Hi, we need an empty guitar speaker cabinet, closed-back, for one 12-inch driver. Players and small repair shops who already have a favourite driver would buy it and fit that driver themselves with ordinary hand tools and no soldering. Think about 500 a year, sold at a middling price. It will live in rehearsal rooms, on small stages and in living rooms, and travel in vans. So please, no screw heads or filler on the top, sides or edges, outer edges rounded to at least 8 mm, and a surface that people can touch up at home.

It has to stay within 600 wide, 480 high and 320 deep, and weigh no more than 10 kg empty. An amplifier will stand on top, with feet spread over up to 450 x 230 mm. Somebody will also sit on it, so a 100 kg player mustn't crack the top or make it sag more than 1 mm.

The driver needs a 279 mm opening. Its flange has eight 6.35 mm holes on a 294.5 mm circle, and it connects by two 4.8 mm tabs. It weighs up to 5 kg and is rated 8 ohms, 250 W. Its rim and bolt heads stand up to 12 mm proud of whatever it's mounted on, and they mustn't be what touches when the cabinet leans face-first against a wall. It wants at least 40 litres of sealed air, measured with the box empty. On the back we need two NL4-type speaker sockets, already wired: one for the amp, one to feed a second cabinet. They should survive a 200 N tug on the cable, and nothing should stick out when they're unplugged.

# The design

## What the box has to withstand

Nothing moves except the driver's cone, so the work is in stiffness, sealing and joints. The load cases are:

- **Seated player:** 100 kg, about 1,000 N on the top.
- **Driver in a van:** 5 kg set down hard, taken as 5 g: 5 x 9.81 x 5 = 245 N, rounded to 250 N.
- **Trapped air:** a 12-inch cone of about 530 cm² moving 5 mm displaces 0.27 litres. In 45 litres that gives 1.4 x 101 kPa x 0.27 / 45 = 0.8 kPa, or about 150 N on the back.
- **Cable tug:** 200 N on a socket.

## From 40 litres to an outside size

The amplifier's feet need 450 x 230 of flat top. An outside of 520 x 285 with 10 mm edge radii leaves 500 x 265 flat. With 15 mm walls the inside is 490 wide and 390 high, which leaves 55.5 of baffle above and below the 279 opening.

At that section, 40 litres needs 209 of depth. I take 240, which gives 490 x 390 x 240 = 45.9 litres. The two grip cups take 1.0 of that and leave 44.9. The three inside lengths differ, so their first standing waves are spread out, near 350, 440 and 715 Hz.

The baffle's front face lies 15 behind the rim, so the 12 mm of driver rim and bolt heads stays inside. Outside, the box is 520 x 420 x 285.

## Wall material against the 10 kg limit

Before the grip slots are cut, the six panels hold about 12.4 litres of material at 15 mm.

| Option | Result | Verdict |
|---|---|---|
| Birch plywood, 15 | 12.4 x 0.68 = 8.4 kg | Chosen |
| Birch plywood, 18 | About 10.0 kg at the same outside size, before fittings | No margin left |
| MDF, 18 | About 11 kg at the same outside size | Over the limit, and must be painted or covered |
| Birch plywood, 12 | Lighter, but a 7 deep groove would end 1 mm from the rounded edge | Too thin for hidden joints |

Plywood also hardly swells across its width, so every seam can be glued along its whole length.

For the seated player I take a strip of the top 300 wide, spanning the 240 between baffle and back. The moment is 1,000 x 240 / 4 = 60,000 Nmm and the section modulus 300 x 15² / 6 = 11,250 mm³. That gives 5.3 MPa, against roughly 40 for birch plywood. With a modulus of 7,500 MPa the strip sags about 0.5 mm.

## Twelve seams with nothing showing

| Joint | For | Against |
|---|---|---|
| Butt joint, screwed | Quick | Heads or filler outside, which the brief rules out |
| Dowels | Hidden | Three a seam is 36 dowels, with 36 holes bored into panel edges: another set-up |
| Blind tongue and groove | Hidden, locates the panels, long glue path | More routing |

Tongue and groove wins. Grooves are 7 wide and 7 deep; tongues are 6.8 thick and 6 long. That leaves 0.1 a side and 1 of room for glue at the tip. No groove reaches the outside, and at least 5 mm of wood remains between any groove and the rounded edges.

Plywood sold as 15 mm can measure 14.3 to 15.3. Each tongue is therefore flush with its panel's inner face, and cutting heights are set from the machine's bed. The inside stays 490 x 390, and the sheet's error appears outside as a step of up to 0.7, which is sanded flush.

## Getting the driver into a closed box

A removable back would give access, but it needs cleats, a row of screws and 1,760 mm of gasket that can leak or buzz. I glue the back in, and the driver goes in from the front. No spanner then reaches behind the baffle, so the nuts must be captive.

The driver's own pattern leaves little wood. With 6.6 holes, the web to the opening is 147.25 - 3.3 - 139.5 = 4.45. Wood screws there would wear out with driver changes. A common M6 pronged nut has a flange of about 19, which would overhang the opening. An M5 nut with a 15 flange clears it by 0.25.

The price is a modest torque: 1.2 Nm gives about 1.2 kN, and the flange then presses on the wood with 1,200 / 142 = 8.4 MPa. The plywood's crushing strength across its plies must be set against that before 1.2 Nm is printed as the limit in the fitting instructions.

## Grips in the sides

With a 5 kg driver the box weighs 13.8 kg, and without grips it could slip onto someone's feet. A screwed-on handle would show its screws, so each side has a slot of 120 x 40, closed from inside by a glued plywood cup. The cup's pocket is 24 deep and reaches 15 above and below the slot, so the fingers hook up behind the wall. Even with the whole box on one hand, the 13.8 x 9.81 = 135 N hangs from the side panel; the cup only keeps the air in.

The slot sits at mid-height, so left and right stay one part. Its upper edge is about 20 above the centre of mass, so the box hangs upright. The slot's outer edge is rounded to 10 like the others, its inner edge to 4.

## Sockets and the lead

Both sockets sit high on the back, 60 apart and 155 above its centre. Their bodies lie outside the 279 circle that any driver must pass through, so they clear its magnet.

Each sits in a recess 52 across and 5 deep. The gasket is squeezed to 1 and the flange is 3 thick, so the flange ends 1 under the rear face. The 10 mm of wood left takes the 8 mm barrels of M4 pronged nuts.

The sockets are joined in parallel with 1.5 mm² wire. The driver draws √(250 / 8) = 5.6 A. With a second such cabinet the link can carry 11.2 A, within the sockets' 30 A and the roughly 15 A usual for this wire. Over 400 mm of lead ends in push-on terminals, and the front opening is only about 240 away, so the buyer can connect the driver outside the box.

## Pieces and how they are made

At 500 boxes a year, a CNC router with a vacuum table makes every panel with stock cutters and no special tooling.

| Piece | Count | Material | Process and what it asks |
|---|---|---|---|
| Cap panel | 2 | Birch plywood, 15 | Grooves and outline from the inner face, then turned over and rounded; one radius of 10 for edges and corners |
| Side panel | 2 | Birch plywood, 15 | Grooves, grip slot with its inner rounding, and outline, then turned over for tongues and outer rounding; tongues end in the cutter's radius |
| Grip cup | 2 | Birch plywood, 30 | One set-up for pocket and outline; 6 of wood stays behind the pocket |
| Baffle | 1 | Birch plywood, 15 | One set-up; bolt holes before the opening, so the narrow webs don't break |
| Back panel | 1 | Birch plywood, 15 | One set-up for socket seats, outline and tongue |
| Driver nuts, M5 x 12 | 8 | Zinc-plated steel | Bought, pressed in |
| Socket nuts, M4 x 8 | 8 | Zinc-plated steel | Bought, pressed in |
| NL4 sockets | 2 | Glass-filled nylon | Bought, airtight type |
| Gaskets | 2 | Closed-cell foam | Bought |
| Socket screws, M4 x 16 countersunk | 8 | Steel | Bought |
| Push-on terminals, 4.8 | 2 | Brass, insulated | Bought, crimped |

Top and bottom are one part, and so are left and right. The finish is teak oil, which a player can sand and renew locally.

## Order of assembly

1. Press the nuts into the inner faces of baffle and back. Glue a grip cup over the slot inside each side.
2. Lay one side down, glue its grooves and stand baffle and back in them. Add the other side.
3. Glue this ring into the bottom cap, then fit the top cap. Clamp and check the diagonals.
4. Sand the seams flush, blend the rounding by hand at the eight corners, ease the remaining sharp edges and oil the whole box.
5. Put a gasket on each socket, draw the wires out through the socket holes and solder them. Screw the sockets down, and lay the driver's lead, with its terminals, inside the box.

## Check against the brief

| Target | Verdict |
|---|---|
| Within 600 x 480 x 320 | Met: 520 x 420 x 285 |
| 10 kg empty | Met: about 8.8 kg with grips and fittings |
| Amplifier feet over 450 x 230 | Met: 500 x 265 flat |
| 100 kg player, sag under 1 mm | Met by calculation: 5.3 MPa, 0.5 mm; with the load on the front rim, 1,000 x 15 / 3,200 = 4.7 MPa in the 8 mm left over the baffle's groove |
| Outer edges 8 mm or more | Met: 10 |
| No heads or filler on top, sides, edges | Met: glued blind joints |
| Touch-up at home | Met: oiled wood |
| Driver's opening and bolt pattern | Met: 279, eight on 294.5; M5 has 0.67 of play all round in the flange holes |
| 12 mm rim protected | Met: 15 recess |
| 40 litres | Met: 44.9 |
| Sealed | To be tested |
| Hand tools, no soldering | Tools met: eight M5 bolts and two push-on terminals; the nuts' hold against a push is open |
| Two wired sockets, nothing projecting | Met: flanges 1 under the face |
| 200 N cable tug | Straight pull: 50 N a screw, into steel nuts behind the wood, but the strength of the socket's latch and flange isn't shown and must come from its maker's data or a pull test; sideways tug to be tested |
| 5 kg driver in a van | To be tested |
| Middling price | Not costed |

The weak spots are these:

- The opening suits only this driver pattern; one that needs 283 on a 297 circle won't fit.
- With the back glued, later work inside goes through the front opening or the socket holes.
- A hard push when starting a driver bolt could press its nut out, so the bolts must be started with the fingers and a light touch. Care alone doesn't settle this: before release the nuts need a firmer hold, such as adhesive under the flange, which isn't in the model yet.
- The buyer supplies the M5 bolts.
- The rounded panels need blending by hand at the corners, on every box. The model shows them already flush.

design.py (build123d, millimetres) builds the pieces and their assembly, and ends with product, the parts list, where each made piece names the folder of its shop programs. Its other words: bodies: what moves as one, the first standing still; joins: how the copies of a body hold; cables: drawn only; order: each copy with the way it comes from, and how far; carries: the load of its use; yearly: how many are made in a year; spec: the ratings, loads, sizes and flows of such a product.

FILE: design.py
"""Closed-back guitar cabinet for one 12-inch driver, unloaded: six birch plywood panels, tongued, grooved and glued."""
from build123d import *


WIDTH, HEIGHT, DEPTH = 520, 420, 285
PLY = 15
EDGE_R = 10
SETBACK = 15  # baffle behind the front rim
INNER_W, INNER_H = WIDTH - 2 * PLY, HEIGHT - 2 * PLY  # the upright panels, from shoulder to shoulder
BAFFLE_Y, BACK_Y = -DEPTH / 2 + SETBACK + PLY, DEPTH / 2 - PLY  # their inner faces

# Blind joints. A tongue is flush with its panel's inner face and sized from it, so sheets of 14.3 to 15.3 close alike
GROOVE_W, GROOVE_DEPTH = 7, 7
TONGUE_PLAY, GLUE_ROOM = 0.2, 1
TONGUE_T, TONGUE_L = GROOVE_W - TONGUE_PLAY, GROOVE_DEPTH - GLUE_ROOM
SIDE_TONGUE_W, RUN_OUT_R = 220, 6  # between its run-outs; it stops short of baffle and back
SIDE_TONGUE_Y = (BAFFLE_Y + BACK_Y) / 2
SIDE_GROOVES_X = [s * (INNER_W + TONGUE_T) / 2 for s in (-1, 1)]
WALL_GROOVES_Y = [BAFFLE_Y - TONGUE_T / 2, BACK_Y + TONGUE_T / 2]

# Side grips: a slot at mid-height, closed from inside by a cup whose pocket lets the fingers hook behind the wall
GRIP_W, GRIP_H, GRIP_R, GRIP_LIP_R = 120, 40, 15, 4
POCKET_W, POCKET_H, POCKET_DEPTH = 130, 70, 24
CUP_T, CUP_RIM = 30, 15

OPENING_D = 279
BOLT_CIRCLE_D, BOLT_D, BOLTS = 294.5, 6.6, 8
BOLT_HOLES = PolarLocations(BOLT_CIRCLE_D / 2, BOLTS, start_angle=180 / BOLTS)

# Pronged T-nuts, pressed in from the inner face; their narrow flange stays clear of opening and sockets
DRIVER_THREAD, DRIVER_NUT_H = 5, 12
SOCKET_THREAD, SOCKET_NUT_H, SOCKET_BOLT_D = 4, 8, 5.5
NUT_FLANGE_D, NUT_FLANGE_T, NUT_GRIP = 15, 1, 0.1

SOCKET_D, SOCKET_PITCH, SOCKET_RISE = 24, 60, 155
SOCKET_FLANGE_D, SOCKET_FLANGE_T, SOCKET_L, SOCKET_PLAY = 51, 3, 22, 0.2
PLUG_D, PLUG_POST_D, PLUG_DEPTH = 20, 10, 20
TAB_W, TAB_T, TAB_L, TAB_CIRCLE_R = 4.8, 0.5, 8, 7
SCREW_SQUARE, SCREW_L, SCREW_HEAD_D, SCREW_HOLE_D = 29.2, 16, 9, 4.3
RECESS_D, RECESS_DEPTH = 52, 5
GASKET_T, GASKET_SQUEEZE = 1.5, 0.5
RECESS_Z = PLY - RECESS_DEPTH
FLANGE_Z = RECESS_Z + GASKET_T - GASKET_SQUEEZE
SOCKETS = [Pos(s * SOCKET_PITCH / 2, SOCKET_RISE) for s in (-1, 1)]
FLANGE_HOLES = PolarLocations(SCREW_SQUARE / 2 ** 0.5, 4, start_angle=45)
SOCKET_BOLTS = [socket * hole for socket in SOCKETS for hole in FLANGE_HOLES]

# Wires of 1.5 mm2 join the sockets' tabs 1+ and 1- in parallel, and run on to push-on terminals for the driver
WIRE_D, LINK_LOOP = 2.8, 70
TERMINAL_W, TERMINAL_L, TERMINAL_T, TERMINAL_PITCH = 7, 20, 4, 15
LEAD_X, LEAD_Y = 180, 70  # the lead hangs beside the opening, and its terminals lie on the bottom until the driver is fitted
TERMINALS = [(LEAD_X + s * TERMINAL_PITCH / 2, 0, PLY + TERMINAL_T / 2) for s in (1, -1)]


def make_cap_panel():
    """Top or bottom, inner face up."""
    with BuildPart() as cap:
        with BuildSketch():
            Rectangle(WIDTH, DEPTH)
        extrude(amount=PLY)
        fillet(cap.edges().group_by(Axis.Z)[0] + cap.edges().filter_by(Axis.Z), EDGE_R)
        with BuildSketch(Plane.XY.offset(PLY)):
            with Locations([(0, y) for y in WALL_GROOVES_Y]):
                SlotCenterToCenter(INNER_W + 2 * TONGUE_L, GROOVE_W)
            with Locations([(x, SIDE_TONGUE_Y) for x in SIDE_GROOVES_X]):
                Rectangle(GROOVE_W, WALL_GROOVES_Y[1] - WALL_GROOVES_Y[0])
        extrude(amount=-GROOVE_DEPTH, mode=Mode.SUBTRACT)
    return cap.part


def make_side_panel():
    """Left or right side, inner face up, its height along x."""
    with BuildPart() as side:
        with BuildSketch():
            Rectangle(INNER_H, DEPTH)
        extrude(amount=PLY)
        fillet(side.edges().filter_by(Axis.X).group_by(Axis.Z)[0], EDGE_R)
        with BuildSketch(Plane.XY.offset(PLY)), Locations((0, SIDE_TONGUE_Y)):
            Rectangle(INNER_H + 2 * TONGUE_L, SIDE_TONGUE_W + 2 * RUN_OUT_R)
            with GridLocations(INNER_H + 2 * RUN_OUT_R, SIDE_TONGUE_W + 2 * RUN_OUT_R, 2, 2):
                Circle(RUN_OUT_R, mode=Mode.SUBTRACT)
        extrude(amount=-TONGUE_T)
        with BuildSketch(Plane.XY.offset(PLY)), Locations([(0, y) for y in WALL_GROOVES_Y]):
            Rectangle(INNER_H, GROOVE_W)
        extrude(amount=-GROOVE_DEPTH, mode=Mode.SUBTRACT)
        with BuildSketch():
            RectangleRounded(GRIP_H, GRIP_W, GRIP_R)
        extrude(amount=PLY, mode=Mode.SUBTRACT)
        for end, radius in ((0, EDGE_R), (-1, GRIP_LIP_R)):  # the slot's outer and inner edge
            fillet(side.faces().group_by(Axis.Z)[end].sort_by(SortBy.AREA)[-1].inner_wires()[0].edges(), radius)
    return side.part


def make_grip_cup():
    """The rim is glued to the side panel at z = 0; its height lies along x."""
    with BuildPart() as cup:
        with BuildSketch():
            Rectangle(POCKET_H + 2 * CUP_RIM, POCKET_W + 2 * CUP_RIM)
        extrude(amount=CUP_T)
        with BuildSketch():
            RectangleRounded(POCKET_H, POCKET_W, GRIP_R)
        extrude(amount=POCKET_DEPTH, mode=Mode.SUBTRACT)
    return cup.part


def wall_blank():
    """The panel that baffle and back have in common, outer face up, with a tongue all round."""
    with BuildPart() as wall:
        with BuildSketch():
            Rectangle(INNER_W, INNER_H)
        extrude(amount=PLY)
        with BuildSketch():
            Rectangle(INNER_W + 2 * TONGUE_L, INNER_H + 2 * TONGUE_L)
        extrude(amount=TONGUE_T)
    return wall.part


def make_baffle():
    with BuildPart() as baffle:
        add(wall_blank())
        Hole(OPENING_D / 2)
        with BOLT_HOLES:
            Hole(BOLT_D / 2)
    return baffle.part


def make_back_panel():
    with BuildPart() as back:
        add(wall_blank())
        with Locations(Plane.XY.offset(PLY)), Locations(SOCKETS):
            CounterBoreHole(SOCKET_D / 2, RECESS_D / 2, RECESS_DEPTH)
        with Locations(SOCKET_BOLTS):
            Hole(SOCKET_BOLT_D / 2)
    return back.part


def make_t_nut(thread, height, hole_d):
    """The flange bears on the wood at z = 0."""
    with BuildPart() as nut:  # without the prongs that bite into the wood
        with BuildSketch():
            Circle(NUT_FLANGE_D / 2)
        extrude(amount=-NUT_FLANGE_T)
        with BuildSketch():
            Circle((hole_d + NUT_GRIP) / 2)
        extrude(amount=height)
        Hole(thread / 2)
    return nut.part


def make_socket():
    """The flange bears on its gasket at z = 0."""
    with BuildPart() as socket:  # without the keyways and contacts for the plug
        with BuildSketch():
            Circle(SOCKET_FLANGE_D / 2)
        extrude(amount=SOCKET_FLANGE_T)
        with BuildSketch():
            Circle((SOCKET_D - SOCKET_PLAY) / 2)
        extrude(amount=-SOCKET_L)
        with BuildSketch(Plane.XY.offset(-SOCKET_L)), PolarLocations(TAB_CIRCLE_R, 4):
            Rectangle(TAB_T, TAB_W)
        extrude(amount=-TAB_L)
        with BuildSketch(Plane.XY.offset(SOCKET_FLANGE_T)):
            Circle(PLUG_D / 2)
            Circle(PLUG_POST_D / 2, mode=Mode.SUBTRACT)
        extrude(amount=-PLUG_DEPTH, mode=Mode.SUBTRACT)
        with Locations(Plane.XY.offset(SOCKET_FLANGE_T)), Locations(*FLANGE_HOLES):
            CounterSinkHole(SCREW_HOLE_D / 2, SCREW_HEAD_D / 2, counter_sink_angle=90)
    return socket.part


def make_socket_gasket():
    with BuildPart() as gasket:
        with BuildSketch():
            Circle(SOCKET_FLANGE_D / 2)
            Circle(SOCKET_D / 2, mode=Mode.SUBTRACT)
            with Locations(*FLANGE_HOLES):
                Circle(SCREW_HOLE_D / 2, mode=Mode.SUBTRACT)
        extrude(amount=GASKET_T)
    return gasket.part


def make_socket_screw():
    r, head_r = SOCKET_THREAD / 2, SCREW_HEAD_D / 2
    with BuildPart() as screw:
        with BuildSketch(Plane.XZ):
            Polygon((0, 0), (0, -SCREW_L), (r, -SCREW_L), (r, r - head_r), (head_r, 0), align=None)
        revolve(axis=Axis.Z)
    return screw.part


def make_terminal():
    """The wire leaves at y = 0."""
    with BuildPart() as terminal:
        with BuildSketch(Plane.XZ):
            RectangleRounded(TERMINAL_W, TERMINAL_T, TERMINAL_T / 4)
        extrude(amount=TERMINAL_L)
        with BuildSketch(Plane.XZ.offset(TERMINAL_L)):
            Rectangle(TAB_W, TAB_T)
        extrude(amount=-TAB_L, mode=Mode.SUBTRACT)
    return terminal.part


FRONT = Location((0, BAFFLE_Y, HEIGHT / 2), (90, 0, 0))
REAR = Location((0, BACK_Y, HEIGHT / 2), (90, 180, 0))

if __name__ == "__main__":
    cap, side, cup = make_cap_panel(), make_side_panel(), make_grip_cup()
    driver_nut = make_t_nut(DRIVER_THREAD, DRIVER_NUT_H, BOLT_D)
    socket_nut = make_t_nut(SOCKET_THREAD, SOCKET_NUT_H, SOCKET_BOLT_D)
    socket, gasket, screw, terminal = make_socket(), make_socket_gasket(), make_socket_screw(), make_terminal()
    assembly = Compound(children=[
        Location() * cap,  # Cap panel-1
        Location((0, 0, HEIGHT), (0, 180, 0)) * cap,  # Cap panel-2
        Location((-WIDTH / 2, 0, HEIGHT / 2), (0, 90, 0)) * side,  # Side panel-1
        Location((WIDTH / 2, 0, HEIGHT / 2), (0, -90, 0)) * side,  # Side panel-2
        Location((-WIDTH / 2 + PLY, 0, HEIGHT / 2), (0, 90, 0)) * cup,  # Grip cup-1
        Location((WIDTH / 2 - PLY, 0, HEIGHT / 2), (0, -90, 0)) * cup,  # Grip cup-2
        FRONT * make_baffle(),  # Baffle-1
        REAR * make_back_panel(),  # Back panel-1
        *[FRONT * hole * driver_nut for hole in BOLT_HOLES],  # Driver T-nut
        *[REAR * hole * socket_nut for hole in SOCKET_BOLTS],  # Socket T-nut
        *[REAR * place * Pos(Z=RECESS_Z) * gasket for place in SOCKETS],  # Socket gasket
        *[REAR * place * Pos(Z=FLANGE_Z) * socket for place in SOCKETS],  # Socket
        *[REAR * hole * Pos(Z=FLANGE_Z + SOCKET_FLANGE_T) * screw for hole in SOCKET_BOLTS],  # Socket screw
        *[Pos(place) * terminal for place in TERMINALS],  # Driver terminal
    ])


def copies(name, count):
    return [f"{name}-{n + 1}" for n in range(count)]


def t_nut(thread, pitch, height):
    return {"bought": f"pronged T-nut M{thread} x {height}, flange {NUT_FLANGE_D}", "material": "steel DC01", "finish": "zinc steel",
            "threads": [{"male": False, "d": thread, "pitch": pitch, "from": [0, 0, height], "to": [0, 0, -NUT_FLANGE_T]}]}


def wires(pole, colour, terminal):
    """Link and driver lead of one pole: 1 is the sockets' upper tab, -1 the lower."""
    right, left = [(REAR * place * Pos(0, pole * TAB_CIRCLE_R, FLANGE_Z - SOCKET_L - TAB_L)).position for place in SOCKETS]
    link = [(left, (0, -1, 0)), ((left + right) / 2 - (0, LINK_LOOP, 0), (1, 0, 0)), (right, (0, 1, 0))]
    lead = [(right, (0, -1, 0)), ((terminal[0], LEAD_Y, HEIGHT / 2), (0, 0, -1)), (terminal, (0, -1, 0))]
    return [{"d": WIRE_D, "finish": f"{colour} plastic", "through": [["box", list(at), way] for at, way in run]} for run in (link, lead)]


CAPS, SIDES, WALLS = copies("Cap panel", 2), copies("Side panel", 2), ["Baffle-1", "Back panel-1"]
CUPS = copies("Grip cup", 2)
DRIVER_NUTS, SOCKET_NUTS = copies("Driver T-nut", BOLTS), copies("Socket T-nut", len(SOCKET_BOLTS))
SEAMS = [(wall, shell) for wall in WALLS for shell in SIDES + CAPS] + [(side, cap) for side in SIDES for cap in CAPS] + list(zip(CUPS, SIDES))

PLYWOOD = {"material": "plywood", "finish": "teak oil"}  # on birch; the glued box is sanded flush and oiled as one
product = {
    "name": "Guitar cabinet enclosure, 1 x 12",
    "yearly": 500,
    "pieces": {
        "Cap panel": {"folder": "cap_panel", **PLYWOOD},
        "Side panel": {"folder": "side_panel", **PLYWOOD},
        "Grip cup": {"folder": "grip_cup", **PLYWOOD},
        "Baffle": {"folder": "baffle", **PLYWOOD},
        "Back panel": {"folder": "back_panel", **PLYWOOD},
        "Driver T-nut": t_nut(DRIVER_THREAD, 0.8, DRIVER_NUT_H),
        "Socket T-nut": t_nut(SOCKET_THREAD, 0.7, SOCKET_NUT_H),
        "Socket": {"bought": "speaker socket NL4MPR, airtight, 30 A", "material": "PA6-GF30", "finish": "black plastic", "grams": 18},
        "Socket gasket": {"bought": "closed-cell foam gasket for NL4MPR", "material": "foam", "finish": "black rubber"},
        "Socket screw": {"bought": f"ISO10642 M{SOCKET_THREAD}x{SCREW_L}"},
        "Driver terminal": {"bought": f"insulated push-on terminal {TAB_W} x {TAB_T}", "material": "brass C260", "finish": "red plastic", "grams": 1},
    },
    "bodies": {"box": CAPS + SIDES + CUPS + WALLS},
    "joins": [[*seam, "glue"] for seam in SEAMS] + [[nut, wall, "press"] for wall, nuts in zip(WALLS, (DRIVER_NUTS, SOCKET_NUTS)) for nut in nuts],
    "cables": wires(1, "red", TERMINALS[0]) + wires(-1, "black", TERMINALS[1]),
    "order": [
        {"group": "baffle", "steps": [{"put": ["Baffle-1"]}, {"put": DRIVER_NUTS, "from": [0, 1, 0], "travel": PLY}]},
        {"group": "back", "steps": [{"put": ["Back panel-1"]}, {"put": SOCKET_NUTS, "from": [0, -1, 0], "travel": PLY}]},
        {"group": "right", "steps": [{"put": ["Side panel-2"]}, {"put": ["Grip cup-2"], "from": [-1, 0, 0], "travel": PLY}]},
        {"group": "walls", "steps": [
            {"put": ["Side panel-1"]},  # lies on the bench, and its grooves hold baffle and back upright
            {"put": ["Grip cup-1"], "from": [1, 0, 0], "travel": PLY},
            {"put": ["@baffle"], "from": [1, 0, 0], "travel": PLY},
            {"put": ["@back"], "from": [1, 0, 0], "travel": PLY},
            {"put": ["@right"], "from": [1, 0, 0], "travel": PLY},
        ]},
        {"put": ["Cap panel-1"]},
        {"put": ["@walls"], "from": [0, 0, 1], "travel": PLY},
        {"put": ["Cap panel-2"], "from": [0, 0, 1], "travel": PLY},
        {"put": copies("Socket gasket", len(SOCKETS)), "from": [0, 1, 0], "travel": PLY},
        {"put": copies("Socket", len(SOCKETS)), "from": [0, 1, 0], "travel": 2 * SOCKET_L},
        {"put": copies("Socket screw", len(SOCKET_BOLTS)), "from": [0, 1, 0], "travel": 2 * SCREW_L},
        {"put": copies("Driver terminal", len(TERMINALS)), "path": [[-LEAD_X, 0, HEIGHT / 2], [0, -DEPTH, 0]]},
    ],
    "carries": [{"on": ["Cap panel-2"], "newtons": 1000}],  # a seated player
    "spec": {
        "size": [WIDTH, DEPTH, HEIGHT],
        "grams": 8800,
        "mates": [["Baffle-1", f"PCD {BOLT_CIRCLE_D}"]],
        "loads": [
            {"on": "Baffle-1", "newtons": 250, "way": [0, 0, -1]},  # a 5 kg driver, set down at 5 g
            {"on": "Side panel-1", "newtons": 135, "way": [0, 0, 1]},  # the loaded box, hung from one grip
            {"on": "Back panel-1", "newtons": 150, "way": [0, 1, 0], "at": [0, BACK_Y, HEIGHT / 2]},  # the trapped air at the cone's full stroke
            {"on": DRIVER_NUTS[0], "newtons": 150, "way": [0, 1, 0]},  # a hand that starts a driver bolt
            {"on": "Socket-1", "newtons": 200, "way": [0, 1, 0]},  # a tug on the latched speaker cable
        ],
    },
}
